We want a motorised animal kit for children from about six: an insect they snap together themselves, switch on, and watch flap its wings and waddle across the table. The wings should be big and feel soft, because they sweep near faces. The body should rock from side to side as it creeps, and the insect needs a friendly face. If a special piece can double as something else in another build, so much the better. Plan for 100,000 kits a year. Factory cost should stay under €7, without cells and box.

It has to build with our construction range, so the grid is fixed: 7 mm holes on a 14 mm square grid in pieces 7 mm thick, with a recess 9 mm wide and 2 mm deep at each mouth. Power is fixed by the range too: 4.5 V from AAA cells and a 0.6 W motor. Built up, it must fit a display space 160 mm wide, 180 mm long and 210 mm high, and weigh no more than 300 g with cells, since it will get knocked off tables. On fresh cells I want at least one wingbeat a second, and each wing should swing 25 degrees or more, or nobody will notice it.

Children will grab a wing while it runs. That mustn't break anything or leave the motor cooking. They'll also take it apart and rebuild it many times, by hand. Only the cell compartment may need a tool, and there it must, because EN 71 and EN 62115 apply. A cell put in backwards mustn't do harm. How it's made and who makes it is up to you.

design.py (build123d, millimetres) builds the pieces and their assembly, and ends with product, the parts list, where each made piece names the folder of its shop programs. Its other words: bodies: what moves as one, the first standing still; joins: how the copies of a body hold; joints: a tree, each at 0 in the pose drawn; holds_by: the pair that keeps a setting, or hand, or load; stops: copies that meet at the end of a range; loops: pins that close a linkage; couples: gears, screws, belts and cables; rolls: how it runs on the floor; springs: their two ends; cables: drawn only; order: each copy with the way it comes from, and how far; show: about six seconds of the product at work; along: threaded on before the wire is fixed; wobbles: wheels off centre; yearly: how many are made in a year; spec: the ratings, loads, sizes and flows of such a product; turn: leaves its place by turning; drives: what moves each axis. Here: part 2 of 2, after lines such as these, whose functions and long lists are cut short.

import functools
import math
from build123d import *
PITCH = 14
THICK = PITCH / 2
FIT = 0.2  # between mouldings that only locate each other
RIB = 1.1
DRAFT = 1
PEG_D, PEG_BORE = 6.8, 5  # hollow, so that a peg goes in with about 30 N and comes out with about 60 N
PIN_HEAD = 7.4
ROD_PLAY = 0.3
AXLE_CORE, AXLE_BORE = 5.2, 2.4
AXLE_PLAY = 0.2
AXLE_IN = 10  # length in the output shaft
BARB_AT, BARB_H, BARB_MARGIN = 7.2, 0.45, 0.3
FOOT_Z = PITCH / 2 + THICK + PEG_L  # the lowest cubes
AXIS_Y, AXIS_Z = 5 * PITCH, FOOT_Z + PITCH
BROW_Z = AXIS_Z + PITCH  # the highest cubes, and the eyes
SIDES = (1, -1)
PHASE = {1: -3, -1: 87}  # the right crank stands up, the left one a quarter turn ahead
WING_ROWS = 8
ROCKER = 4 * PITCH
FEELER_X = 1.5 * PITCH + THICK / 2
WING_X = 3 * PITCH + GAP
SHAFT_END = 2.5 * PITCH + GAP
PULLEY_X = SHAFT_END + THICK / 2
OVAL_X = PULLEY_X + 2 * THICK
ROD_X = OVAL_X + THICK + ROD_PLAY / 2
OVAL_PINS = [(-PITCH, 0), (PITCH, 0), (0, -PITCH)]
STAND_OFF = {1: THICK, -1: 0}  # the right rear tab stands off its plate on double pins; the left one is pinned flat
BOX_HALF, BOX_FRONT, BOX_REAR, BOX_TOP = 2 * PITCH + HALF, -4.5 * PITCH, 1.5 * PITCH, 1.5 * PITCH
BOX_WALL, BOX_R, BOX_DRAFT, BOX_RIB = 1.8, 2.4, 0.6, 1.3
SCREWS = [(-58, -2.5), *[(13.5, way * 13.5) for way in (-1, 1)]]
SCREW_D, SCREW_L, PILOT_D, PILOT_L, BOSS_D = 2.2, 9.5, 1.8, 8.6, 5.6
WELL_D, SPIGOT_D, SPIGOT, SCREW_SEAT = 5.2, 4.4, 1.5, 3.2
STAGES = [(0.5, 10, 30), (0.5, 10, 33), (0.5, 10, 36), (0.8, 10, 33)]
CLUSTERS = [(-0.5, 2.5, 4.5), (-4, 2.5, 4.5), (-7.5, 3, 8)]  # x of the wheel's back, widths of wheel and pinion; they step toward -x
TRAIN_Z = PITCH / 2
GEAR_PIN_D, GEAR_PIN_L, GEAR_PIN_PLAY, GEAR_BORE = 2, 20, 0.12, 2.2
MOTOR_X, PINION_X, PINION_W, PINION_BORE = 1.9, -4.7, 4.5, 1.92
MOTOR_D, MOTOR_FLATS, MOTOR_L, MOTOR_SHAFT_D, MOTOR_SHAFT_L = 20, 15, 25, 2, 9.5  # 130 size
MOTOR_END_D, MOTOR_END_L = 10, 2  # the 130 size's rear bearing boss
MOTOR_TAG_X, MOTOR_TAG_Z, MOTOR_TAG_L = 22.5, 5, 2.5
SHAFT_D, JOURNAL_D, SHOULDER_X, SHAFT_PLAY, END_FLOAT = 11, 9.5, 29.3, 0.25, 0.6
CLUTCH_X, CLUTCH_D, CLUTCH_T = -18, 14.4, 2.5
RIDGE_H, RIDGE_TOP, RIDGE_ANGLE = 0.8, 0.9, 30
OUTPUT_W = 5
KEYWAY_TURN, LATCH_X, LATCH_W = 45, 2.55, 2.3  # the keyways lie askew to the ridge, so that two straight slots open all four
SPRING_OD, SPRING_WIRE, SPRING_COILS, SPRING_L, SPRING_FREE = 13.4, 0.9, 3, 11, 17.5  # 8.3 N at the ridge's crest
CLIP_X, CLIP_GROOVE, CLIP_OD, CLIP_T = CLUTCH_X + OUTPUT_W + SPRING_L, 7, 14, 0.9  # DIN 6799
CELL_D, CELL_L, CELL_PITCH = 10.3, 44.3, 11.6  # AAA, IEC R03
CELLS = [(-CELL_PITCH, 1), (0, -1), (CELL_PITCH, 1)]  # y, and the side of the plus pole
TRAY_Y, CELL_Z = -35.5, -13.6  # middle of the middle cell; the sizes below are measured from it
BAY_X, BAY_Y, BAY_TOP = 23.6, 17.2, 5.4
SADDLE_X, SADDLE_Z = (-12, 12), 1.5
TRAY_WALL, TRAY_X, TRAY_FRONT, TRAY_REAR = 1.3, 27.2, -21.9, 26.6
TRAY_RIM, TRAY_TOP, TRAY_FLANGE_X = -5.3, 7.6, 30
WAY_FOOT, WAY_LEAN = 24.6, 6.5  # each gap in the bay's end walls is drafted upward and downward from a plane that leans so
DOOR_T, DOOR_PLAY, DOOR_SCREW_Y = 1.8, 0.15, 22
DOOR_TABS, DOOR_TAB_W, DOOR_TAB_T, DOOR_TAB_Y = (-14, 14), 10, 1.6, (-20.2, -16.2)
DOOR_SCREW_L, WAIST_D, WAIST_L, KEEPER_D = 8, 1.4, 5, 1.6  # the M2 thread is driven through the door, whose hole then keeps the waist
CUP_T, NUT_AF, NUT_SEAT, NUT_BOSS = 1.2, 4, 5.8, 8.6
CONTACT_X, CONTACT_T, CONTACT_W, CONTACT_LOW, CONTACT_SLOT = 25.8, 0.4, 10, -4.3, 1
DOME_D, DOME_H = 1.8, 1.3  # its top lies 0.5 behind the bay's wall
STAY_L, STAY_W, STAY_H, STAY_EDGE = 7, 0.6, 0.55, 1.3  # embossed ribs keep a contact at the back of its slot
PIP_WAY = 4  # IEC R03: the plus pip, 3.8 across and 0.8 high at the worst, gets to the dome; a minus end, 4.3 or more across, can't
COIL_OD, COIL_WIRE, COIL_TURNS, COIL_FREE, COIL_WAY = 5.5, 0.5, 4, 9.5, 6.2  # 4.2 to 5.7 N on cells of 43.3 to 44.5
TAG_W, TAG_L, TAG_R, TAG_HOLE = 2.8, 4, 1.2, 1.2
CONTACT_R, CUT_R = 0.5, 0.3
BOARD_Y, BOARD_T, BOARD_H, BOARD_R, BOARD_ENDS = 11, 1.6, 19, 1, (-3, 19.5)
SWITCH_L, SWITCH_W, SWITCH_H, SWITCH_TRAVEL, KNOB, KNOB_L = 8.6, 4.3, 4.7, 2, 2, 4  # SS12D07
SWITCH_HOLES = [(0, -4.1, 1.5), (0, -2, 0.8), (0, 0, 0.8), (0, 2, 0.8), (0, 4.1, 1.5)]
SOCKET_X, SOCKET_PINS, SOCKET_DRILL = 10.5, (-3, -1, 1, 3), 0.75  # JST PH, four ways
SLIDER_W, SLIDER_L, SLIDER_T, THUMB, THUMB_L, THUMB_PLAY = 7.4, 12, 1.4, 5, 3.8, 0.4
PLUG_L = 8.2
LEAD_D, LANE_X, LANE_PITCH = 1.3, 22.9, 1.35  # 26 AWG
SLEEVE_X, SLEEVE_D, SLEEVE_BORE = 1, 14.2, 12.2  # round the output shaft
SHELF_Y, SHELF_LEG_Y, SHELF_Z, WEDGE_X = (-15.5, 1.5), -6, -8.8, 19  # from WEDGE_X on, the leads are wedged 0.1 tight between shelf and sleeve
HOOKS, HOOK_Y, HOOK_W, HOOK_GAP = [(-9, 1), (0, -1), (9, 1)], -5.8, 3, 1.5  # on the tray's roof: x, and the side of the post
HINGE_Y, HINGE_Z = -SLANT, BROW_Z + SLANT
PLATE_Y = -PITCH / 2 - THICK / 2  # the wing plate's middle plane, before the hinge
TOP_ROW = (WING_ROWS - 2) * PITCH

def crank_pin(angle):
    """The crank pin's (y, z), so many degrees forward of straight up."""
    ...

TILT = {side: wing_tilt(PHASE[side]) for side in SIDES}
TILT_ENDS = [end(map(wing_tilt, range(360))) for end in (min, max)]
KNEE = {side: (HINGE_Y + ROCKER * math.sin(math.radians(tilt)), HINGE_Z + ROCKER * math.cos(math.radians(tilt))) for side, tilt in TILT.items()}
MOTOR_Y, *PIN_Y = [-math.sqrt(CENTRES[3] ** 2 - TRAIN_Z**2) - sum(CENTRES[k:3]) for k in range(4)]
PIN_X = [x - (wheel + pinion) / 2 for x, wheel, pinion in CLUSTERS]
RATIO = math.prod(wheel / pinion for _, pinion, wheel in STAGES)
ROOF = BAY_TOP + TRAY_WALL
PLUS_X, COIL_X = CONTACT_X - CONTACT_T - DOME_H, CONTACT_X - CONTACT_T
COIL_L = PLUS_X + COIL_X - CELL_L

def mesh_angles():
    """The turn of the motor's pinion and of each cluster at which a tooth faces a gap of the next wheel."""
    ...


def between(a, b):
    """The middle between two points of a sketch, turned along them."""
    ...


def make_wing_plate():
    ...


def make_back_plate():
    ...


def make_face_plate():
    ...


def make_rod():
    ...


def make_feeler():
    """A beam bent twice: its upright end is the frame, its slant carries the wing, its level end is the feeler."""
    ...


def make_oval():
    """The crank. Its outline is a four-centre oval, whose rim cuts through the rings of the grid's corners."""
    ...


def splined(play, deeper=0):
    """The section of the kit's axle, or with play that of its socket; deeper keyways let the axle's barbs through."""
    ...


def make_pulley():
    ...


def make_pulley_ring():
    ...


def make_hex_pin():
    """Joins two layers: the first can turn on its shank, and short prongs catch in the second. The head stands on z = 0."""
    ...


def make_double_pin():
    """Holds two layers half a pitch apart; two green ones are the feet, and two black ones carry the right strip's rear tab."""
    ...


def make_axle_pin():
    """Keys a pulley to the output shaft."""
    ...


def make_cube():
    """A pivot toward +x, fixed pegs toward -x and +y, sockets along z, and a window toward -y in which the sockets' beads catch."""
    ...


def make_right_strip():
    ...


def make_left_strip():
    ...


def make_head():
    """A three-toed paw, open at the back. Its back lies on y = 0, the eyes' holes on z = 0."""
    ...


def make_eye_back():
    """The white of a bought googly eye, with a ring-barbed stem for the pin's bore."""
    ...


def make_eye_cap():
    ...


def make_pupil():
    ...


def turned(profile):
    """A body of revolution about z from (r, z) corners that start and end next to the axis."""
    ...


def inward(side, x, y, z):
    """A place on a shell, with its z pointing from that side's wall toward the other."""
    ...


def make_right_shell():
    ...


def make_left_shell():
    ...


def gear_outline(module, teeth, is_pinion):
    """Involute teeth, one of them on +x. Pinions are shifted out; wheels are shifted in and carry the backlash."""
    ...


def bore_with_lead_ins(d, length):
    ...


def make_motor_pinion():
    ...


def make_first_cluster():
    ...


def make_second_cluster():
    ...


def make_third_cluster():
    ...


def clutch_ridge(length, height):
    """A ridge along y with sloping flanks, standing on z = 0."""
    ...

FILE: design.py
def make_output_gear():
    """Free on the shaft; three grooves across its hub take the shaft's ridge, and ride over it under overload."""
    module, _, teeth = STAGES[3]
    with BuildPart() as gear:
        extrude(gear_outline(module, teeth, False), amount=OUTPUT_W, dir=(0, 0, 1))
        for face, way in ((0, 1), (OUTPUT_W, -1)):
            with BuildSketch(Plane.XY.offset(face)):
                Circle(module * (teeth / 2 - 3.4))
                Circle(CLUTCH_D / 2 + 0.4, mode=Mode.SUBTRACT)
            extrude(amount=way * (OUTPUT_W - 1.6) / 2, mode=Mode.SUBTRACT)
        with PolarLocations(0, 3, start_angle=KEYWAY_TURN, angular_range=180):
            add(clutch_ridge(CLUTCH_D + 3, RIDGE_H + 0.15), mode=Mode.SUBTRACT)
        add(bore_with_lead_ins(SHAFT_D + 0.2, OUTPUT_W), mode=Mode.SUBTRACT)
    return gear.part


def shaft_socket():
    """The splined socket in the shaft's end at z = 0, sunk toward +z, with the cored bore behind it."""
    with BuildPart() as socket:
        extrude(Rot(0, 0, KEYWAY_TURN) * splined(AXLE_PLAY + 0.1), amount=AXLE_IN + 0.4, taper=0.5)
        add(turned([(PEG_D / 2 + 0.5, 0), (AXLE_CORE / 2 - 0.1, 1.3), (AXLE_CORE / 2 - 0.35, BOX_HALF - 1)]))
    return socket.part


def make_output_shaft():
    """Along z. Its ends stand a running gap proud of the box, and space the pulleys."""
    end, body, journal, flange = SHAFT_END, SHAFT_D / 2, JOURNAL_D / 2, CLUTCH_D / 2
    groove = [(body, CLIP_X - FIT), (CLIP_GROOVE / 2, CLIP_X - FIT), (CLIP_GROOVE / 2, CLIP_X + CLIP_T), (body, CLIP_X + CLIP_T)]
    tail = [(body, SHOULDER_X), (journal, SHOULDER_X), (journal, end - 0.3), (journal - 0.3, end)]
    collar = [(body, CLUTCH_X - CLUTCH_T - 0.1), (flange, CLUTCH_X - CLUTCH_T), (flange, CLUTCH_X), (body, CLUTCH_X)]
    with BuildPart() as shaft:
        with Locations((0, 0, CLUTCH_X)):
            add(clutch_ridge(CLUTCH_D + 1, RIDGE_H))
            Cylinder(flange, PITCH, mode=Mode.INTERSECT)
        add(turned([*[(r, -z) for r, z in reversed(tail)], *collar, *groove, *tail]))
        with Locations(Pos(0, 0, -end), Pos(0, 0, end) * Rot(180, 0, 0)):
            add(shaft_socket(), mode=Mode.SUBTRACT)
        with BuildSketch(Plane.XZ):
            with GridLocations(2 * LATCH_X, 2 * end - (BARB_AT - BARB_MARGIN + AXLE_IN), 2, 2):
                Rectangle(LATCH_W, AXLE_IN - BARB_AT + BARB_MARGIN)  # a window in each keyway: the axle pin's barbs catch in all four of its positions
        extrude(amount=SHAFT_D, both=True, taper=-DRAFT, mode=Mode.SUBTRACT)
    return shaft.part


def coil(outside, wire, length):
    with BuildPart() as spring:
        with BuildSketch():
            Circle(outside / 2)
            Circle(outside / 2 - wire, mode=Mode.SUBTRACT)
        extrude(amount=length)
    return spring.part


def make_clutch_spring():
    return coil(SPRING_OD, SPRING_WIRE, SPRING_L)


def make_clip():
    with BuildPart() as clip:
        with BuildSketch():
            Circle(CLIP_OD / 2)
            Circle(CLIP_GROOVE / 2, mode=Mode.SUBTRACT)
            Rectangle(CLIP_OD, CLIP_GROOVE - 1.4, align=(Align.MIN, Align.CENTER), mode=Mode.SUBTRACT)
        extrude(amount=CLIP_T)
    return clip.part


def make_gear_pin():
    with BuildPart() as pin:
        Cylinder(GEAR_PIN_D / 2, GEAR_PIN_L, align=(Align.CENTER, Align.CENTER, Align.MIN))
        chamfer(pin.edges().filter_by(GeomType.CIRCLE), 0.2)
    return pin.part


def make_motor_case():
    """A 130-size can with its front face on z = 0, and two solder tags on one flat."""
    with BuildPart() as case:
        with BuildSketch():
            Circle(MOTOR_D / 2)
            Rectangle(MOTOR_D, MOTOR_FLATS, mode=Mode.INTERSECT)
        extrude(amount=-MOTOR_L)
        add(turned([(MOTOR_END_D / 2, -MOTOR_L - MOTOR_END_L), (MOTOR_END_D / 2, -1), (3, -1), (3, 1.6)]))
        with Locations(*[(way * MOTOR_TAG_Z, MOTOR_FLATS / 2, -MOTOR_TAG_X) for way in (1, -1)]):
            Box(0.4, 2 * MOTOR_TAG_L, 2)
        add(turned([(1.03, -MOTOR_L - 1), (1.03, -20), (6.6, -20), (6.6, -2), (1.03, -2), (1.03, 1.6)]), mode=Mode.SUBTRACT)
    return case.part


def make_motor_rotor():
    r = MOTOR_SHAFT_D / 2
    return turned([(r, -MOTOR_L - 0.8), (r, -19.8), (6.2, -19.8), (6.2, -2.2), (r, -2.2), (r, MOTOR_SHAFT_L - 0.2), (r - 0.2, MOTOR_SHAFT_L)])


# ---------------------------------------------------------------- motor module: cells and switch


def slab(x, y, z, taper=0):
    """A block between those limits; with a taper it narrows from the first z to the second."""
    with BuildPart() as block:
        with BuildSketch(Plane.XY.offset(z[0])):
            with Locations((sum(x) / 2, sum(y) / 2)):
                Rectangle(abs(x[1] - x[0]), abs(y[1] - y[0]))
        extrude(amount=z[1] - z[0], taper=taper)
    return block.part


def contact_places(side):
    """The middles of the bridge contact and of the end contact at that end of the tray, with their widths."""
    return [(-side * CELL_PITCH / 2, CONTACT_W + CELL_PITCH), (side * CELL_PITCH, CONTACT_W)]


def door_tabs(play):
    return [(x - DOOR_TAB_W / 2 - play, x + DOOR_TAB_W / 2 + play) for x in DOOR_TABS]


def cell_ways(z, taper):
    """The gaps in the bay's end walls: a narrow one between two shoulders at each plus pole, and a wide one for each spring."""
    return [
        slab((side * (BAY_X - 1), side * (CONTACT_X - CONTACT_SLOT / 2)), (y - width / 2, y + width / 2), z, taper)
        for y, plus in CELLS for side, width in ((plus, PIP_WAY), (-plus, COIL_WAY))
    ]


def beyond_lean():
    """What lies outside the leaning planes in the bay's end walls."""
    head = WAY_FOOT - (PITCH - CONTACT_LOW) * math.tan(math.radians(WAY_LEAN))
    with BuildPart() as beyond:
        with BuildSketch(Plane.XZ):
            Polygon((WAY_FOOT, CONTACT_LOW), (TRAY_X, CONTACT_LOW), (TRAY_X, PITCH), (head, PITCH), align=None)
            mirror(about=Plane.YZ)
        extrude(amount=TRAY_REAR, both=True)
    return beyond.part


def tray_slots():
    """What opens upward: the contacts' slots, the ways for their domes and springs, the door tabs' pockets and the nut's."""
    with BuildPart() as slots:
        add(cell_ways((CONTACT_LOW, TRAY_TOP + 1), -0.5))
        add(beyond_lean(), mode=Mode.INTERSECT)
        for side in SIDES:
            add([slab((side * (CONTACT_X - CONTACT_SLOT), side * CONTACT_X), (y - (width + FIT) / 2, y + (width + FIT) / 2), (CONTACT_LOW, TRAY_TOP + 1), -0.5) for y, width in contact_places(side)])
        add([slab((-plus * (COIL_X - COIL_FREE - 0.3), -plus * (BAY_X + 0.2)), (y - COIL_WAY / 2, y + COIL_WAY / 2), (BAY_TOP, TRAY_TOP + 1)) for y, plus in CELLS])
        add([slab(span, (DOOR_TAB_Y[0] - FIT, -BAY_Y - TRAY_WALL), (TRAY_RIM - FIT, TRAY_RIM + 2.5)) for span in door_tabs(0.3)])
        with BuildSketch(Plane.XY.offset(TRAY_RIM + NUT_SEAT)):
            with Locations((0, DOOR_SCREW_Y)):
                RegularPolygon(NUT_AF / 2 + 0.04, 6, major_radius=False)  # holds an ISO 4032 M2 nut against turning
        extrude(amount=NUT_BOSS - NUT_SEAT)
    return slots.part


def tray_room():
    """What opens downward: the door's recess, the cells' bay with its saddles, the screw's way, and the room under each hook."""
    floor, inner = TRAY_RIM - DOOR_T, TRAY_X - TRAY_WALL
    with BuildPart() as saddles:
        add([slab((x - RIB / 2, x + RIB / 2), (-BAY_Y - 0.5, BAY_Y + 0.5), (SADDLE_Z, BAY_TOP + 1), -DRAFT) for x in SADDLE_X])
        with BuildSketch(Plane.YZ):
            with GridLocations(CELL_PITCH, 0, 3, 1):
                Circle(CELL_D / 2 + 0.15)
        extrude(amount=BAY_X, both=True, mode=Mode.SUBTRACT)
    with BuildPart() as room:
        add(slab((-BAY_X, BAY_X), (-BAY_Y, BAY_Y), (TRAY_RIM, BAY_TOP), BOX_DRAFT))
        fillet(room.edges().filter_by(lambda e: e.center().Z > TRAY_RIM + 1), TRAY_WALL / 2)
        add(saddles.part, mode=Mode.SUBTRACT)
        add(cell_ways((BAY_TOP, CONTACT_LOW), -0.5))
        add(beyond_lean(), mode=Mode.SUBTRACT)
        add(slab((-inner, inner), (-BAY_Y - TRAY_WALL, TRAY_REAR - TRAY_WALL), (floor, TRAY_RIM)))
        add([slab(span, (-BAY_Y - TRAY_WALL, -BAY_Y + 1), (TRAY_RIM, TRAY_RIM + DOOR_TAB_T + 0.6)) for span in door_tabs(0.3)])
        add(cell_ways((CONTACT_LOW, TRAY_RIM), -20))  # lead-ins
        add([slab((x - HOOK_W / 2 - 0.1, x + HOOK_W / 2 + 0.1), (HOOK_Y - way * (HOOK_GAP / 2 + 0.1), HOOK_Y + way * HOOK_GAP / 2), (BAY_TOP, ROOF + HOOK_GAP)) for x, way in HOOKS])
        with Locations((0, DOOR_SCREW_Y, TRAY_RIM)):
            add(turned([(3.6, 0), (3.55, CUP_T), (2.2, CUP_T), (2.15, NUT_SEAT - 1.9), (1.2, NUT_SEAT - 1.2), (1.2, NUT_SEAT)]))
    return room.part


def make_cell_tray():
    """About the middle cell. It is trapped between the shells, on its flanges. The ledges for the door's tabs are shelves in its broad front rim."""
    side = BAY_Y + TRAY_WALL
    with BuildPart() as tray:
        add(slab((-TRAY_X, TRAY_X), (TRAY_FRONT, TRAY_REAR), (TRAY_RIM - DOOR_T, TRAY_RIM + TRAY_WALL)))
        add(slab((-TRAY_FLANGE_X, TRAY_FLANGE_X), (-BAY_Y, BAY_Y), (TRAY_RIM, TRAY_RIM + TRAY_WALL)))
        add(slab((-TRAY_X, TRAY_X), (-side, side), (TRAY_RIM, TRAY_TOP), BOX_DRAFT))
        add(slab((-BAY_X + 1, BAY_X - 1), (-side - 1, side + 1), (ROOF, TRAY_TOP + 1)), mode=Mode.SUBTRACT)
        with Locations((0, DOOR_SCREW_Y, TRAY_RIM)):
            add(turned([(4.6, 0), (4.55, 2 * CUP_T), (3.6, 2 * CUP_T), (3.5, NUT_BOSS)]))
        # three hooks, open to either side in turn, keep the black lead down where it passes under the gears
        add([slab((x - HOOK_W / 2, x + HOOK_W / 2), (HOOK_Y - way * HOOK_GAP / 2, HOOK_Y + way * (HOOK_GAP / 2 + RIB)), (ROOF, ROOF + HOOK_GAP + 1)) for x, way in HOOKS])
        add(tray_room(), mode=Mode.SUBTRACT)
        add(tray_slots(), mode=Mode.SUBTRACT)
    return tray.part


def make_door():
    """About the middle cell, its inner face on z = 0. Two tabs hook over the tray's ledges; the screw is captive in a cup."""
    half = TRAY_X - TRAY_WALL - DOOR_PLAY
    with BuildPart() as door:
        add(slab((-half, half), (-BAY_Y - TRAY_WALL + 2 * DOOR_PLAY, TRAY_REAR - TRAY_WALL - DOOR_PLAY), (0, -DOOR_T), 3))
        add([slab(span, DOOR_TAB_Y, (0, DOOR_TAB_T)) for span in door_tabs(0)])
        with Locations((0, DOOR_SCREW_Y, 0)):
            add(turned([(3.1, -0.5), (3.1, CUP_T)]))
            add(turned([(2.25, -DOOR_T), (2.2, 0), (KEEPER_D / 2 + 0.2, 0), (KEEPER_D / 2, 0.2), (KEEPER_D / 2, CUP_T)]), mode=Mode.SUBTRACT)
    return door.part


def contact_forms(cells):
    """A contact's embosses as (x, y, width, length, height) of their tops: a dome for each cell, and a stay along each edge."""
    half, level = (CONTACT_W + (cells - 1) * CELL_PITCH) / 2, (CONTACT_LOW + TRAY_TOP) / 2
    domes = [((k - (cells - 1) / 2) * CELL_PITCH, 0, DOME_D, DOME_D, DOME_H) for k in range(cells)]
    return domes + [(way * (half - STAY_EDGE), level, STAY_W, STAY_L, STAY_H) for way in (1, -1)]


def contact(cells):
    """A plate on z = 0, about the cells' level. A dome meets a plus pip, or centres a spring; the plate for a single cell has a solder tag."""
    with BuildPart() as plate:
        with BuildSketch():
            with Locations((0, (CONTACT_LOW + TRAY_TOP) / 2)):
                RectangleRounded(CONTACT_W + (cells - 1) * CELL_PITCH, TRAY_TOP - CONTACT_LOW, CONTACT_R)
            if cells == 1:
                with Locations((0, TRAY_TOP)):
                    RectangleRounded(TAG_W, 2 * TAG_L, TAG_R)
                with Locations((0, TRAY_TOP + TAG_L - TAG_W / 2)):
                    Circle(TAG_HOLE / 2, mode=Mode.SUBTRACT)
        extrude(amount=CONTACT_T)
        for x, y, width, length, height in contact_forms(cells):
            for level, mode in ((CONTACT_T, Mode.ADD), (0, Mode.SUBTRACT)):
                with BuildSketch(Plane((x, y, level))):
                    SlotOverall(length + 2 * height, width + 2 * height, rotation=90)
                extrude(amount=height, taper=45, mode=mode)
    return plate.part


def make_end_contact():
    return contact(1)


def make_bridge_contact():
    return contact(2)


def make_cell_spring():
    return coil(COIL_OD, COIL_WIRE, COIL_L)


def make_cell():
    r = CELL_D / 2
    return turned([(r - 0.4, 0), (r, 0.5), (r, CELL_L - 1.7), (r - 0.4, CELL_L - 1.2), (1.85, CELL_L - 1.2), (1.85, CELL_L)])


def make_board():
    """The bare board, with the switch's middle at its origin."""
    with BuildPart() as board:
        with BuildSketch():
            with Locations((sum(BOARD_ENDS) / 2, 0)):
                RectangleRounded(BOARD_ENDS[1] - BOARD_ENDS[0], BOARD_H, BOARD_R)
            for x, y, d in (*SWITCH_HOLES, *[(SOCKET_X, y, SOCKET_DRILL) for y in SOCKET_PINS]):
                with Locations((x, y)):
                    Circle(d / 2, mode=Mode.SUBTRACT)
        extrude(amount=BOARD_T)
    return board.part


def make_switch_body():
    """A slide switch that stands on z = 0 and slides along y."""
    with BuildPart() as body:
        Box(SWITCH_W, SWITCH_L, SWITCH_H, align=(Align.CENTER, Align.CENTER, Align.MIN))
        for x, y, d in SWITCH_HOLES:
            with Locations((x, y)):
                Cylinder(d / 2 - 0.1, BOARD_T + 1, align=(Align.CENTER, Align.CENTER, Align.MAX))
        with Locations((0, 0, SWITCH_H - 1.5)):
            Box(KNOB + 1.1, KNOB + 2 + SWITCH_TRAVEL, 2.1, mode=Mode.SUBTRACT)
            Box(KNOB + 0.1, KNOB + SWITCH_TRAVEL, 3, mode=Mode.SUBTRACT)
    return body.part


def make_switch_knob():
    with BuildPart() as knob:
        with Locations((0, 0, SWITCH_H - 1.5)):
            Box(KNOB + 1, KNOB + 2, 2)
            Box(KNOB, KNOB, 1.5 + KNOB_L, align=(Align.CENTER, Align.CENTER, Align.MIN))
    return knob.part


def make_slider():
    """Sits square on the switch's knob; its apron covers the slot from inside, and the wall keeps it on."""
    half = KNOB / 2 + 0.05
    with BuildPart() as slider:
        with BuildSketch():
            RectangleRounded(SLIDER_W, SLIDER_L, 1)
        extrude(amount=SLIDER_T - 0.1, taper=DRAFT)
        with BuildSketch():
            RectangleRounded(THUMB, THUMB, 0.6)
        extrude(amount=SLIDER_T + THUMB_L, taper=BOX_DRAFT)
        fillet(slider.faces().sort_by(Axis.Z)[-1].edges(), 0.5)
        add(slab((-half, half), (-half, half), (0, KNOB_L - 0.2)), mode=Mode.SUBTRACT)
        add(slab((-KNOB / 2 - 0.3, KNOB / 2 + 0.3), (-KNOB / 2 - 0.3, KNOB / 2 + 0.3), (0, 0.4), 45), mode=Mode.SUBTRACT)
    return slider.part


def make_socket():
    """JST S4B-PH-K, side entry: pins at the origin, mouth toward +x, a slot in its roof for the plug's key."""
    with BuildPart() as socket:
        add(slab((-1.35, 6.25), (-4.95, 4.95), (0, 4.8)))
        add([slab((1.4, 6.25), (-4.45, 4.45), (0.5, 4.3)), slab((2.5, 6.25), (-2.55, 2.55), (4.3, 4.8))], mode=Mode.SUBTRACT)
        with Locations(*[(0, y) for y in SOCKET_PINS]):
            Cylinder(0.28, BOARD_T + 1.4, align=(Align.CENTER, Align.CENTER, Align.MAX))
    return socket.part


def make_plug():
    """JST PHR-4, as it sits in the socket: 0.04 tight across, for its friction lock."""
    with BuildPart() as plug:
        add([slab((1.4, PLUG_L), (-4.47, 4.47), (0.5, 4.3)), slab((2.5, PLUG_L), (-2.5, 2.5), (4.3, 4.8))])
    return plug.part


# ---------------------------------------------------------------- screws and nut


def make_shell_screw():
    r = SCREW_D / 2
    return turned([(0.2, -SCREW_L), (r, 1.76 - SCREW_L), (r, 0), (2.1, 0), (2.1, 1.06), (1.4, 1.83)])


def make_door_screw():
    """A captive M2 screw: its waist lets it leave the nut and still hang in the door."""
    return turned([(0.75, -DOOR_SCREW_L), (1, 0.24 - DOOR_SCREW_L), (1, -WAIST_L), (WAIST_D / 2, -WAIST_L), (WAIST_D / 2, 0), (2, 0), (2, 0.72), (1.2, 1.6)])


def make_door_nut():
    with BuildPart() as nut:
        with BuildSketch():
            RegularPolygon(NUT_AF / 2, 6, major_radius=False)
            Circle(1, mode=Mode.SUBTRACT)
        extrude(amount=1.6)
    return nut.part


# ---------------------------------------------------------------- places

MODULE = Pos(0, AXIS_Y, AXIS_Z)
TRAY = MODULE * Pos(0, TRAY_Y, CELL_Z)
BOARD = MODULE * Location(Plane((0, BOARD_Y, 0), x_dir=(1, 0, 0), z_dir=(0, 1, 0)))
ON = Pos(0, SWITCH_TRAVEL / 2, BOARD_T)
WING = {side: Pos(side * WING_X, HINGE_Y, HINGE_Z) * Rot(-TILT[side], 0, 0) for side in SIDES}
FORWARD, BACKWARD = Rot(90, 0, 0), Rot(-90, 0, 0)  # turn z toward -y, and toward +y
OVER = Rot(180, 0, 0)
POINT_UP = Rot(0, 0, 90)  # stands a pin's hexagon on a corner
FACE_Y = -PITCH / 2 - THICK  # the head's back
EYES = [Pos(side * PITCH, FACE_Y - THICK - PIN_HEAD, BROW_Z) * FORWARD for side in SIDES]


def across(x, y, z, turn=0):
    """A place whose z points along +x, with its x along +y before the turn."""
    return Location(Plane((x, y, z), x_dir=(0, 1, 0), z_dir=(1, 0, 0))) * Rot(0, 0, turn)


def cube_turn(pivot, peg):
    """Turns a cube's pivot that way along x, and its middle peg that way along y."""
    return Location(Plane((0, 0, 0), x_dir=(pivot, 0, 0), z_dir=(0, 0, pivot * peg)))


def contact_place(side, y):
    return TRAY * Location(Plane((side * CONTACT_X, y, 0), x_dir=(0, -side, 0), z_dir=(-side, 0, 0)))


if __name__ == "__main__":
    turns = mesh_angles()
    motor = MODULE * Location(Plane((MOTOR_X, MOTOR_Y, TRAIN_Z), x_dir=(0, 0, 1), z_dir=(-1, 0, 0)))
    cube, hex_pin, double_pin, axle_pin = make_cube(), make_hex_pin(), make_double_pin(), make_axle_pin()
    feeler, wing_plate, rod, pulley, ring, oval = make_feeler(), make_wing_plate(), make_rod(), make_pulley(), make_pulley_ring(), make_oval()
    eye_back, eye_cap, pupil = make_eye_back(), make_eye_cap(), make_pupil()
    gear_pin, shell_screw, cell, cell_spring = make_gear_pin(), make_shell_screw(), make_cell(), make_cell_spring()
    end_contact, bridge_contact = make_end_contact(), make_bridge_contact()
    assembly = Compound(children=[
        MODULE * make_right_shell(),  # Right shell-1
        MODULE * make_left_shell(),  # Left shell-1
        *[MODULE * inward(1, -SCREW_SEAT, y, z) * shell_screw for y, z in SCREWS],  # Shell screw
        TRAY * make_cell_tray(),  # Cell tray-1
        TRAY * Pos(0, 0, TRAY_RIM) * make_door(),  # Door-1
        TRAY * Pos(0, DOOR_SCREW_Y, TRAY_RIM) * OVER * make_door_screw(),  # Door screw-1
        TRAY * Pos(0, DOOR_SCREW_Y, TRAY_RIM + NUT_SEAT) * make_door_nut(),  # Door nut-1
        *[contact_place(side, contact_places(side)[0][0]) * bridge_contact for side in SIDES],  # Bridge contact
        *[contact_place(side, contact_places(side)[1][0]) * end_contact for side in SIDES],  # End contact
        *[TRAY * inward(-plus, -plus * COIL_X, y, 0) * cell_spring for y, plus in CELLS],  # Cell spring
        *[TRAY * inward(-plus, plus * (PLUS_X - CELL_L), y, 0) * cell for y, plus in CELLS],  # Cell
        BOARD * make_board(),  # Board-1
        BOARD * Pos(0, 0, BOARD_T) * make_switch_body(),  # Switch-1
        BOARD * ON * make_switch_knob(),  # Switch knob-1
        BOARD * ON * Pos(0, 0, SWITCH_H + 0.2) * make_slider(),  # Slider-1
        BOARD * Pos(SOCKET_X, 0, BOARD_T) * make_socket(),  # Socket-1
        BOARD * Pos(SOCKET_X, 0, BOARD_T) * make_plug(),  # Plug-1
        motor * make_motor_case(),  # Motor-1
        motor * make_motor_rotor(),  # Motor rotor-1
        MODULE * across(PINION_X, MOTOR_Y, TRAIN_Z, turns[0]) * make_motor_pinion(),  # Motor pinion-1
        *[MODULE * across(x - GEAR_PIN_L / 2, y, TRAIN_Z) * gear_pin for x, y in zip(PIN_X, PIN_Y)],  # Gear pin
        MODULE * across(CLUSTERS[0][0], PIN_Y[0], TRAIN_Z, turns[1]) * OVER * make_first_cluster(),  # First cluster-1
        MODULE * across(CLUSTERS[1][0], PIN_Y[1], TRAIN_Z, turns[2]) * OVER * make_second_cluster(),  # Second cluster-1
        MODULE * across(CLUSTERS[2][0], PIN_Y[2], TRAIN_Z, turns[3]) * OVER * make_third_cluster(),  # Third cluster-1
        MODULE * across(CLUTCH_X, 0, 0, turns[4]) * make_output_gear(),  # Output gear-1
        MODULE * across(0, 0, 0, turns[4] + KEYWAY_TURN) * make_output_shaft(),  # Output shaft-1
        MODULE * across(CLUTCH_X + OUTPUT_W, 0, 0) * make_clutch_spring(),  # Clutch spring-1
        MODULE * across(CLIP_X, 0, 0, -90) * make_clip(),  # Clip-1
        *[Pos(side * PITCH, 0, z) * cube_turn(-side, 1) * cube for z in (FOOT_Z, BROW_Z) for side in SIDES],  # Green cube
        *[WING[side] * Pos(-side * PITCH / 2, 0, 0) * cube_turn(-side, -1) * cube for side in SIDES],  # Green cube
        *[Pos(side * PITCH, 0, AXIS_Z) * cube_turn(-side, -1) * cube for side in SIDES],  # Black cube
        *[WING[side] * Pos(side * PITCH / 2, 0, ROCKER) * cube_turn(side, -1) * cube for side in SIDES],  # Black cube
        *[across(side * FEELER_X, 0, BROW_Z) * feeler for side in SIDES],  # Feeler
        *[Pos(side * PITCH, 0, z) * POINT_UP * double_pin for z in (FOOT_Z - 1.5 * THICK, BROW_Z + 1.5 * THICK) for side in SIDES],  # Double pin
        Pos(0, 2 * PITCH, BROW_Z + 2.5 * THICK) * make_back_plate(),  # Back plate-1
        Pos(0, FACE_Y + THICK / 2, AXIS_Z + PITCH / 2) * FORWARD * make_face_plate(),  # Face plate-1
        Pos(0, FACE_Y, BROW_Z) * make_head(),  # Head-1
        *[eye * Pos(0, 0, -PIN_HEAD) * POINT_UP * hex_pin for eye in EYES],  # Hex pin
        *[eye * eye_back for eye in EYES],  # Eye
        *[eye * pupil for eye in EYES],  # Pupil
        *[eye * eye_cap for eye in EYES],  # Eye cap
        *[across(side * PULLEY_X, AXIS_Y, AXIS_Z, PHASE[side]) * pulley for side in SIDES],  # Pulley
        *[across(side * PULLEY_X, AXIS_Y, AXIS_Z) * ring for side in SIDES],  # Pulley ring
        *[inward(-side, side * (PULLEY_X + THICK / 2), AXIS_Y, AXIS_Z) * Rot(0, 0, side * PHASE[1]) * axle_pin for side in SIDES],  # Axle pin
        *[across(side * (PULLEY_X + THICK), AXIS_Y, AXIS_Z, PHASE[side]) * Pos(*hole) * double_pin for side in SIDES for hole in OVAL_PINS],  # Double pin
        *[across(side * OVAL_X, AXIS_Y, AXIS_Z, PHASE[side]) * oval for side in SIDES],  # Oval
        *[across(side * ROD_X, 0, 0) * between(crank_pin(PHASE[side]), KNEE[side]) * rod for side in SIDES],  # Rod
        *[inward(-side, side * (ROD_X + (THICK + ROD_PLAY) / 2), *crank_pin(PHASE[side])) * hex_pin for side in SIDES],  # Hex pin
        *[WING[side] * Pos(0, PLATE_Y, (WING_ROWS - 3) / 2 * PITCH) * FORWARD * wing_plate for side in SIDES],  # Wing plate
        WING[1] * make_right_strip(),  # Right strip-1
        WING[-1] * make_left_strip(),  # Left strip-1
        *[WING[side] * Pos(way * PITCH / 2, PLATE_Y - 1.5 * THICK, PITCH) * FORWARD * POINT_UP * hex_pin for side in SIDES for way in (1, -1)],  # Hex pin
        *[WING[-1] * Pos(way * PITCH / 2, PLATE_Y + 1.5 * THICK, TOP_ROW) * BACKWARD * POINT_UP * hex_pin for way in (1, -1)],  # Hex pin
        *[WING[1] * Pos(way * PITCH / 2, PLATE_Y + THICK, TOP_ROW) * BACKWARD * POINT_UP * double_pin for way in (1, -1)],  # Black double pin
    ])


def made(folder, material, finish, **more):
    return {"folder": folder, "material": material, "finish": finish, **more}


def copies(name, *numbers):
    return [f"{name}-{n}" for n in numbers]


def put(names, way, travel, **more):
    return {"put": names, "from": way, "travel": travel, **more}

def lead(colour, pin, lane, way):
    """A lead from its solder tag along that way, in its lane between shelf and sleeve, and round the board's end to a pin of the plug."""
    x, level = LANE_X + lane * LANE_PITCH, -SOCKET_PINS[pin]
    wedged = (SHELF_Z - SLEEVE_D / 2) / 2
    rest = [
        ((x, -9, wedged + 0.9), (0, 1, -0.25)),
        ((x, 0, wedged), (0, 1, 0)),
        ((x, 6.3, -6.6 + level / 8), (0, 1, 0.45 + level / 10)),
        ((x, BOARD_Y, level - 2.8), (0, 1, 0.75 + level / 10)),
        ((SOCKET_X + PLUG_L, BOARD_Y + BOARD_T + 2.4, level), (-1, 0, 0)),
    ]
    return {"d": LEAD_D, "finish": f"{colour} plastic", "through": [["frame", [x, AXIS_Y + y, AXIS_Z + z], list(heading)] for (x, y, z), heading in (*way, *rest)]}


def under_hooks():
    """The way along the tray's roof."""
    return [((x, TRAY_Y + HOOK_Y, CELL_Z + ROOF + HOOK_GAP / 2), X) for x in (HOOKS[0][0] - HOOK_W, HOOKS[-1][0] + HOOK_W)]


def wheel_copies(k):
    return [f"Pulley-{k}", f"Pulley ring-{k}", f"Axle pin-{k}", f"Oval-{k}", f"Hex pin-{k + 2}", *oval_pins(k)]


def oval_pins(k):
    return copies("Double pin", *range(3 * k + 2, 3 * k + 5))


def strip_pins(k):
    """The two pins of a strip's front tab, then those of its rear tab."""
    return copies("Hex pin", 2 * k + 3, 2 * k + 4) + (copies("Black double pin", 1, 2) if k == 1 else copies("Hex pin", 9, 10))


def wing_normal(side, way):
    """Square to that wing's plate: way = 1 toward its back, -1 toward its front."""
    return [0, way * math.cos(math.radians(TILT[side])), -way * math.sin(math.radians(TILT[side]))]


def strip_steps(k, side, name):
    """The soft loop is spread by hand and pulled over the plate's top. A tab that stands off is pressed onto its pins; a flat one is pinned through."""
    strip = put([f"{name.title()} strip-1"], wing_normal(side, 1), 20)
    front, rear = put(strip_pins(k)[:2], wing_normal(side, -1), 20), put(strip_pins(k)[2:], wing_normal(side, 1), 20)
    return [rear, strip, front] if STAND_OFF[side] else [strip, front, rear]


HANDS = [(1, 1, "right"), (2, -1, "left")]  # copy number, side, name
BLUE, ORANGE, GREEN, BEIGE, BLACK, WHITE = (f"{colour} plastic" for colour in ("#5fb2dc", "#f58a1f", "#8cc832", "#f0c590", "#262826", "#eeeae6"))
NATURAL = "#f4f1e4 plastic"
MOTOR = "130-size DC motor 4.5 V 0.6 W, 9600 rpm, knurled shaft"
SWITCH = "slide switch SS12D07VG4 50 V 0.5 A"
EYE = "googly eye 12 mm with ring-barbed stem"
TAG_Z = CELL_Z + TRAY_TOP + TAG_L - TAG_W / 2
MOTOR_TAG_Y = MOTOR_Y + MOTOR_FLATS / 2 + MOTOR_TAG_L
SLIP = 0.07  # N m at which the clutch lets go
X = [1, 0, 0]

product = {
    "name": "Flapping insect from a motorised construction kit",
    "yearly": 100000,
    "pieces": {
        "Right shell": made("right_shell", "ABS", WHITE),
        "Left shell": made("left_shell", "ABS", WHITE),
        "Cell tray": made("cell_tray", "ABS", WHITE),
        "Door": made("door", "ABS", WHITE),
        "Slider": made("slider", "ABS", ORANGE),
        "Bridge contact": made("bridge_contact", "steel DC01", "nickel"),
        "End contact": made("end_contact", "steel DC01", "nickel"),
        "Cell spring": made("cell_spring", "spring steel", "nickel"),
        "Board": made("board", "FR4", "#1f6b3a plastic"),
        "Motor pinion": made("motor_pinion", "PA6", NATURAL),
        "First cluster": made("first_cluster", "acetal (POM)", NATURAL),
        "Second cluster": made("second_cluster", "PA6", NATURAL),
        "Third cluster": made("third_cluster", "acetal (POM)", NATURAL),
        "Output gear": made("output_gear", "PA6", NATURAL),
        "Output shaft": made("output_shaft", "acetal (POM)", NATURAL),
        "Clutch spring": made("clutch_spring", "spring steel", "steel"),
        "Green cube": made("cube", "acetal (POM)", GREEN),
        "Black cube": made("cube", "acetal (POM)", BLACK),
        "Hex pin": made("hex_pin", "acetal (POM)", BLACK),
        "Double pin": made("double_pin", "acetal (POM)", GREEN),
        "Black double pin": made("double_pin", "acetal (POM)", BLACK),
        "Axle pin": made("axle_pin", "acetal (POM)", BLACK),
        "Feeler": made("feeler", "ABS", ORANGE),
        "Back plate": made("back_plate", "ABS", BLUE),
        "Face plate": made("face_plate", "ABS", BLUE),
        "Wing plate": made("wing_plate", "ABS", BLUE),
        "Rod": made("rod", "ABS", GREEN),
        "Pulley": made("pulley", "ABS", ORANGE),
        "Oval": made("oval", "ABS", ORANGE),
        "Head": made("head", "ABS", BEIGE),
        "Right strip": made("right_strip", "TPE", BEIGE),
        "Left strip": made("left_strip", "TPE", BEIGE),
        "Pulley ring": {"bought": "square rubber belt 50 x 1.8", "material": "rubber NR", "finish": "#f7c79a rubber", "grams": 0.5},
        "Eye": {"bought": EYE, "material": "PS", "finish": "white plastic", "grams": 0.17},
        "Pupil": {"bought": EYE, "material": "PS", "finish": "#2a2224 plastic", "grams": 0.03},
        "Eye cap": {"bought": EYE, "material": "PET", "finish": "clear", "grams": 0.05},
        "Motor": {"bought": MOTOR, "material": "steel DC01", "finish": "zinc steel", "grams": 11},
        "Motor rotor": {"bought": MOTOR, "material": "steel C45", "finish": "steel", "grams": 5},
        "Switch": {"bought": SWITCH, "finish": "zinc steel", "grams": 0.3},
        "Switch knob": {"bought": SWITCH, "material": "acetal (POM)", "finish": "black plastic", "grams": 0.05},
        "Socket": {"bought": "JST S4B-PH-K socket 2 A", "material": "PA6", "finish": NATURAL, "grams": 0.3},
        "Plug": {"bought": "JST PHR-4 plug 2 A", "material": "PA6", "finish": NATURAL, "grams": 0.2},
        "Cell": {"bought": "CELL AAA", "grams": 11.5},
        "Gear pin": {"bought": "ISO2338 2x20"},
        "Clip": {"bought": f"DIN6799 {CLIP_GROOVE}"},
        "Shell screw": {"bought": "TAPPING 2.2x9.5"},
        "Door screw": {
            "bought": "captive pan head screw M2 x 8, waisted shank, cross recess", "material": "cold-heading steel C10C", "finish": "zinc steel", "grams": 0.25,
            "threads": [{"male": True, "d": 2, "pitch": 0.4, "from": [0, 0, -WAIST_L], "to": [0, 0, -DOOR_SCREW_L]}],
        },
        "Door nut": {"bought": "ISO4032 M2"},
    },
    "bodies": {
        "frame": ["Right shell-1"],
        "crank": ["Output shaft-1", "Output gear-1", "Clutch spring-1", "Clip-1", *wheel_copies(1), *wheel_copies(2)],
        **{f"{name} rod": [f"Rod-{k}"] for k, _, name in HANDS},
        **{f"{name} wing": [f"Wing plate-{k}", f"{name.title()} strip-1", f"Green cube-{k + 4}", f"Black cube-{k + 2}", *strip_pins(k)] for k, _, name in HANDS},
        "third cluster": ["Third cluster-1"],
        "second cluster": ["Second cluster-1"],
        "first cluster": ["First cluster-1"],
        "rotor": ["Motor rotor-1", "Motor pinion-1"],
        "switch": ["Switch knob-1", "Slider-1"],
    },
    "joins": [
        ["Motor pinion-1", "Motor rotor-1", "press"],
        ["Switch-1", "Board-1", "solder"],
        ["Socket-1", "Board-1", "solder"],
        ["Plug-1", "Socket-1", "press"],
        *[[f"Cell spring-{k}", plate, "solder"] for k, plate in enumerate(("End contact-2", "Bridge contact-1", "Bridge contact-2"), 1)],
        *[[first, second, "snap"] for k, _, name in HANDS for first, second in [
            *[(cube, f"{name.title()} shell-1") for cube in copies("Green cube", k, k + 2)],
            *[(cube, f"Feeler-{k}") for cube in (*copies("Green cube", k, k + 2), f"Black cube-{k}")],
            (f"Double pin-{k}", f"Green cube-{k}"),
            (f"Double pin-{k + 2}", f"Green cube-{k + 2}"),
            (f"Double pin-{k + 2}", "Back plate-1"),
            (f"Black cube-{k}", "Face plate-1"),
            (f"Hex pin-{k}", "Face plate-1"),
            (f"Axle pin-{k}", "Output shaft-1"),
            # the pivots in feeler and rod snap in and stay free to turn
            (f"Green cube-{k + 4}", f"Feeler-{k}"),
            (f"Black cube-{k + 2}", f"Rod-{k}"),
            *[(pin, disc) for pin in oval_pins(k) for disc in (f"Pulley-{k}", f"Oval-{k}")],
            (f"Hex pin-{k + 2}", f"Oval-{k}"),
            *[(pin, f"Wing plate-{k}") for pin in (*strip_pins(k), f"Green cube-{k + 4}", f"Black cube-{k + 2}")],
        ]],
        *[[pin, "Right strip-1", "snap"] for pin in strip_pins(1)[2:]],
        *[[f"Eye-{k}", f"Hex pin-{k}", "press"] for k in (1, 2)],
    ],
    "joints": [
        {"name": "crank", "type": "hinge", "on": "frame", "moves": "crank", "at": [0, AXIS_Y, AXIS_Z], "axis": X},
        *[{"name": f"{name} rod", "type": "hinge", "on": "crank", "moves": f"{name} rod", "at": [side * ROD_X, *crank_pin(PHASE[side])], "axis": X} for _, side, name in HANDS],
        *[{"name": f"{name} wing", "type": "hinge", "on": "frame", "moves": f"{name} wing", "at": [side * FEELER_X, HINGE_Y, HINGE_Z], "axis": [-1, 0, 0], "range": [math.floor(TILT_ENDS[0] - TILT[side]), math.ceil(TILT_ENDS[1] - TILT[side])]} for _, side, name in HANDS],
        *[{"name": name, "type": "hinge", "on": "frame", "moves": name, "at": [x, AXIS_Y + y, AXIS_Z + TRAIN_Z], "axis": X} for name, x, y in zip(("rotor", "first cluster", "second cluster", "third cluster"), (0, *PIN_X), (MOTOR_Y, *PIN_Y))],
        {"name": "switch", "type": "slide", "on": "frame", "moves": "switch", "at": [0, AXIS_Y + BOARD_Y + BOARD_T + SWITCH_H, AXIS_Z - SWITCH_TRAVEL / 2], "axis": [0, 0, -1], "range": [-SWITCH_TRAVEL, 0], "holds_by": ["Switch-1", "Switch knob-1"]},
    ],
    "stops": [{"joint": "switch", "at": end, "between": ["Switch knob-1", "Switch-1"]} for end in (-SWITCH_TRAVEL, 0)],
    "loops": [{"between": [f"{name} rod", f"{name} wing"], "at": [side * ROD_X, *KNEE[side]], "axis": X} for _, side, name in HANDS],
    "couples": [
        {"follows": follows, "drive": drive, "ratio": -wheel / pinion, "between": between}
        for (_, pinion, wheel), follows, drive, between in zip(
            reversed(STAGES),
            ("third cluster", "second cluster", "first cluster", "rotor"),
            ("crank", "third cluster", "second cluster", "first cluster"),
            (["Third cluster-1", "Output gear-1"], ["Second cluster-1", "Third cluster-1"], ["First cluster-1", "Second cluster-1"], ["Motor pinion-1", "First cluster-1"]),
        )
    ],
    "springs": [
        {"copy": "Clutch spring-1", "from": ["crank", [CLUTCH_X + OUTPUT_W, AXIS_Y, AXIS_Z]], "to": ["crank", [CLIP_X, AXIS_Y, AXIS_Z]]},
        *[
            {"copy": f"Cell spring-{k}", **{end: ["frame", [-plus * x, AXIS_Y + TRAY_Y + y, AXIS_Z + CELL_Z]] for end, x in (("from", COIL_X), ("to", COIL_X - COIL_L))}}
            for k, (y, plus) in enumerate(CELLS, 1)
        ],
    ],
    "rolls": {"along": [0, -1, 0], "wheels": [["crank", "Oval-1"], ["crank", "Oval-2"]], "driven_by": "crank", "wobbles": True},
    # 9600 rpm and 2 mN m at stall through 117.6:1 at 70 %: it stalls at 0.14 N m on new cells and 0.11 N m at 3.6 V.
    # Wings and waddle ask 0.025 N m. The greased clutch slips at 0.05 to 0.07 N m (friction 0.1 to 0.2, with the gear's sliding), so a held wing doesn't stall the motor.
    "drives": [{"joint": "crank", "by": ["Motor-1", "Motor rotor-1"], "rated": 0.04, "peak": SLIP, "speed": round(9600 * 6 / RATIO)}],
    # One rail: 4.5 V from three AAA cells in series, 0.19 A at work, 0.29 A as the clutch slips and 0.42 A at stall; the resettable fuse holds 0.25 A.
    # Red lead: plus contact to plug pin 1, then fuse and switch to pin 3. Black lead: minus contact to pin 2, bridged to pin 4.
    # Yellow and blue leads: pins 3 and 4 to the motor's tags. The switch is the only control and the stop; there are no sensors.
    "cables": [
        lead("red", 0, 3, [((CONTACT_X, TRAY_Y + CELL_PITCH, TAG_Z), (0.4, 1, -0.1))]),
        lead("black", 1, 0, [((-COIL_X, TRAY_Y - CELL_PITCH, TAG_Z), X), *under_hooks(), ((18, -34, -6), (0.1, 1, 0)), ((21, -18, -5.7), (0.25, 1, 0))]),
        lead("yellow", 2, 2, [((MOTOR_X + MOTOR_TAG_X, MOTOR_TAG_Y, TRAIN_Z - MOTOR_TAG_Z), (0, 1, 0)), ((24, -24, -1), (0, 1, -0.35))]),
        lead("blue", 3, 1, [
            ((MOTOR_X + MOTOR_TAG_X, MOTOR_TAG_Y, TRAIN_Z + MOTOR_TAG_Z), (0, 1, 0)),
            ((19, -32.6, 12.5), (-1, 0, 0)), ((11, -32.6, 7), (0, 0, -1)), ((16, -28, 0), (0.7, 0.7, -0.4)), ((22.6, -18, -4.5), (0.3, 1, -0.3)),
        ]),
    ],
    "order": [
        put(["Right shell-1"], X, 40),
        {"group": "plus and minus", "steps": [{"put": ["Bridge contact-1"]}, put(["Cell spring-2"], [-1, 0, 0], 10)]},
        {"group": "minus and plus", "steps": [{"put": ["Bridge contact-2"]}, put(["Cell spring-3"], X, 10)]},
        {"group": "minus", "steps": [{"put": ["End contact-2"]}, put(["Cell spring-1"], X, 10)]},
        {"group": "tray", "steps": [
            {"put": ["Cell tray-1"]},
            put(["Door nut-1"], [0, 0, 1], 15),
            *[put([plate], [0, 0, 1], 20) for plate in ("@plus and minus", "@minus and plus", "@minus", "End contact-1")],
        ]},
        {"group": "motor", "steps": [{"put": ["Motor-1", "Motor rotor-1"]}, put(["Motor pinion-1"], [-1, 0, 0], 10)]},
        {"group": "switch board", "steps": [
            {"put": ["Board-1"]},
            put(["Switch-1", "Switch knob-1"], [0, 1, 0], 10),
            put(["Socket-1"], [0, 1, 0], 10),
            put(["Slider-1"], [0, 1, 0], 10),
            put(["Plug-1"], X, 15),
        ]},
        # motor, tray and board are wired on the bench and go into the right shell, open side up; the leads are then pushed home over the shelf
        put(["@motor"], [-1, 0, 0], 60),
        put(["@tray"], [-1, 0, 0], 60),
        put(["@switch board"], [-1, 0, 0], 30),
        put(copies("Gear pin", 1, 2, 3), [-1, 0, 0], 25),
        *[put([f"{name} cluster-1"], [-1, 0, 0], 45) for name in ("First", "Second", "Third")],
        {"group": "clutch", "steps": [
            {"put": ["Output shaft-1"]},
            put(["Output gear-1"], X, 60),
            put(["Clutch spring-1"], X, 60),
            put(["Clip-1"], [0, 0, 1], 20),
        ]},
        put(["@clutch"], [-1, 0, 0], 75),
        put(["Left shell-1"], [-1, 0, 0], 45),
        put(copies("Shell screw", 1, 2, 3), [-1, 0, 0], 45),
        put(copies("Cell", 1, 2, 3), [0, 0, -1], 20),
        {"put": ["Door-1"], "turn": {"at": [0, AXIS_Y + TRAY_Y - BAY_Y - TRAY_WALL, AXIS_Z + CELL_Z + TRAY_RIM - FIT], "axis": X, "angle": -12}, "path": [[0, 2.5, -0.5], [0, 0, -15]]},
        put(["Door screw-1"], [0, 0, -1], 15),
        put(copies("Green cube", 1, 2, 3, 4), [0, -1, 0], 15),
        *[step for k, side, name in HANDS for step in (
            {"group": f"{name} feeler", "steps": [{"put": [f"Feeler-{k}"]}, put([f"Black cube-{k}"], [-side, 0, 0], 15)]},
            put([f"@{name} feeler"], [side, 0, 0], 35),
        )],
        put(copies("Double pin", 1, 2), [0, 0, -1], 15),
        put(copies("Double pin", 3, 4), [0, 0, 1], 15),
        put(["Back plate-1"], [0, 0, 1], 15),
        put(["Face plate-1"], [0, -1, 0], 50),
        put(["Head-1"], [0, -1, 0], 45),
        put(copies("Hex pin", 1, 2), [0, -1, 0], 40),
        *[put([f"Eye-{k}", f"Pupil-{k}", f"Eye cap-{k}"], [0, -1, 0], 30) for k in (1, 2)],
        *[step for k, side, name in HANDS for step in (
            {"group": f"{name} pulley", "steps": [{"put": [f"Pulley-{k}"]}, put([f"Pulley ring-{k}"], [side, 0, 0], 10), put([f"Axle pin-{k}"], [side, 0, 0], 25)]},
            put([f"@{name} pulley"], [side, 0, 0], 20),
            put(oval_pins(k), [side, 0, 0], 15),
            put([f"Oval-{k}"], [side, 0, 0], 15),
            {"group": f"{name} wing", "steps": [
                {"put": [f"Wing plate-{k}"]},
                put([f"Green cube-{k + 4}", f"Black cube-{k + 2}"], wing_normal(side, 1), 15),
                *strip_steps(k, side, name),
            ]},
            put([f"@{name} wing"], [side, 0, 0], 20),
            put([f"Rod-{k}"], [side, 0, 0], 15),
            put([f"Hex pin-{k + 2}"], [side, 0, 0], 20),
        )],
    ],
    "show": [
        {"move": {"switch": -SWITCH_TRAVEL}, "seconds": 0.3},
        {"move": {"switch": 0}, "seconds": 0.4},
        {"move": {"crank": 2160}, "seconds": 5, "steady": True},
        {"move": {"switch": -SWITCH_TRAVEL}, "seconds": 0.3},
    ],
    "spec": {
        "grams": 302, "volts": 4.5, "watts": 0.6,
        "work": [{"drive": "crank", "by": "motor", "out": f"{name} wing", "travel": 29, "newtons": 15, "rated": round(1000 * SLIP)} for _, _, name in HANDS],
    },
}
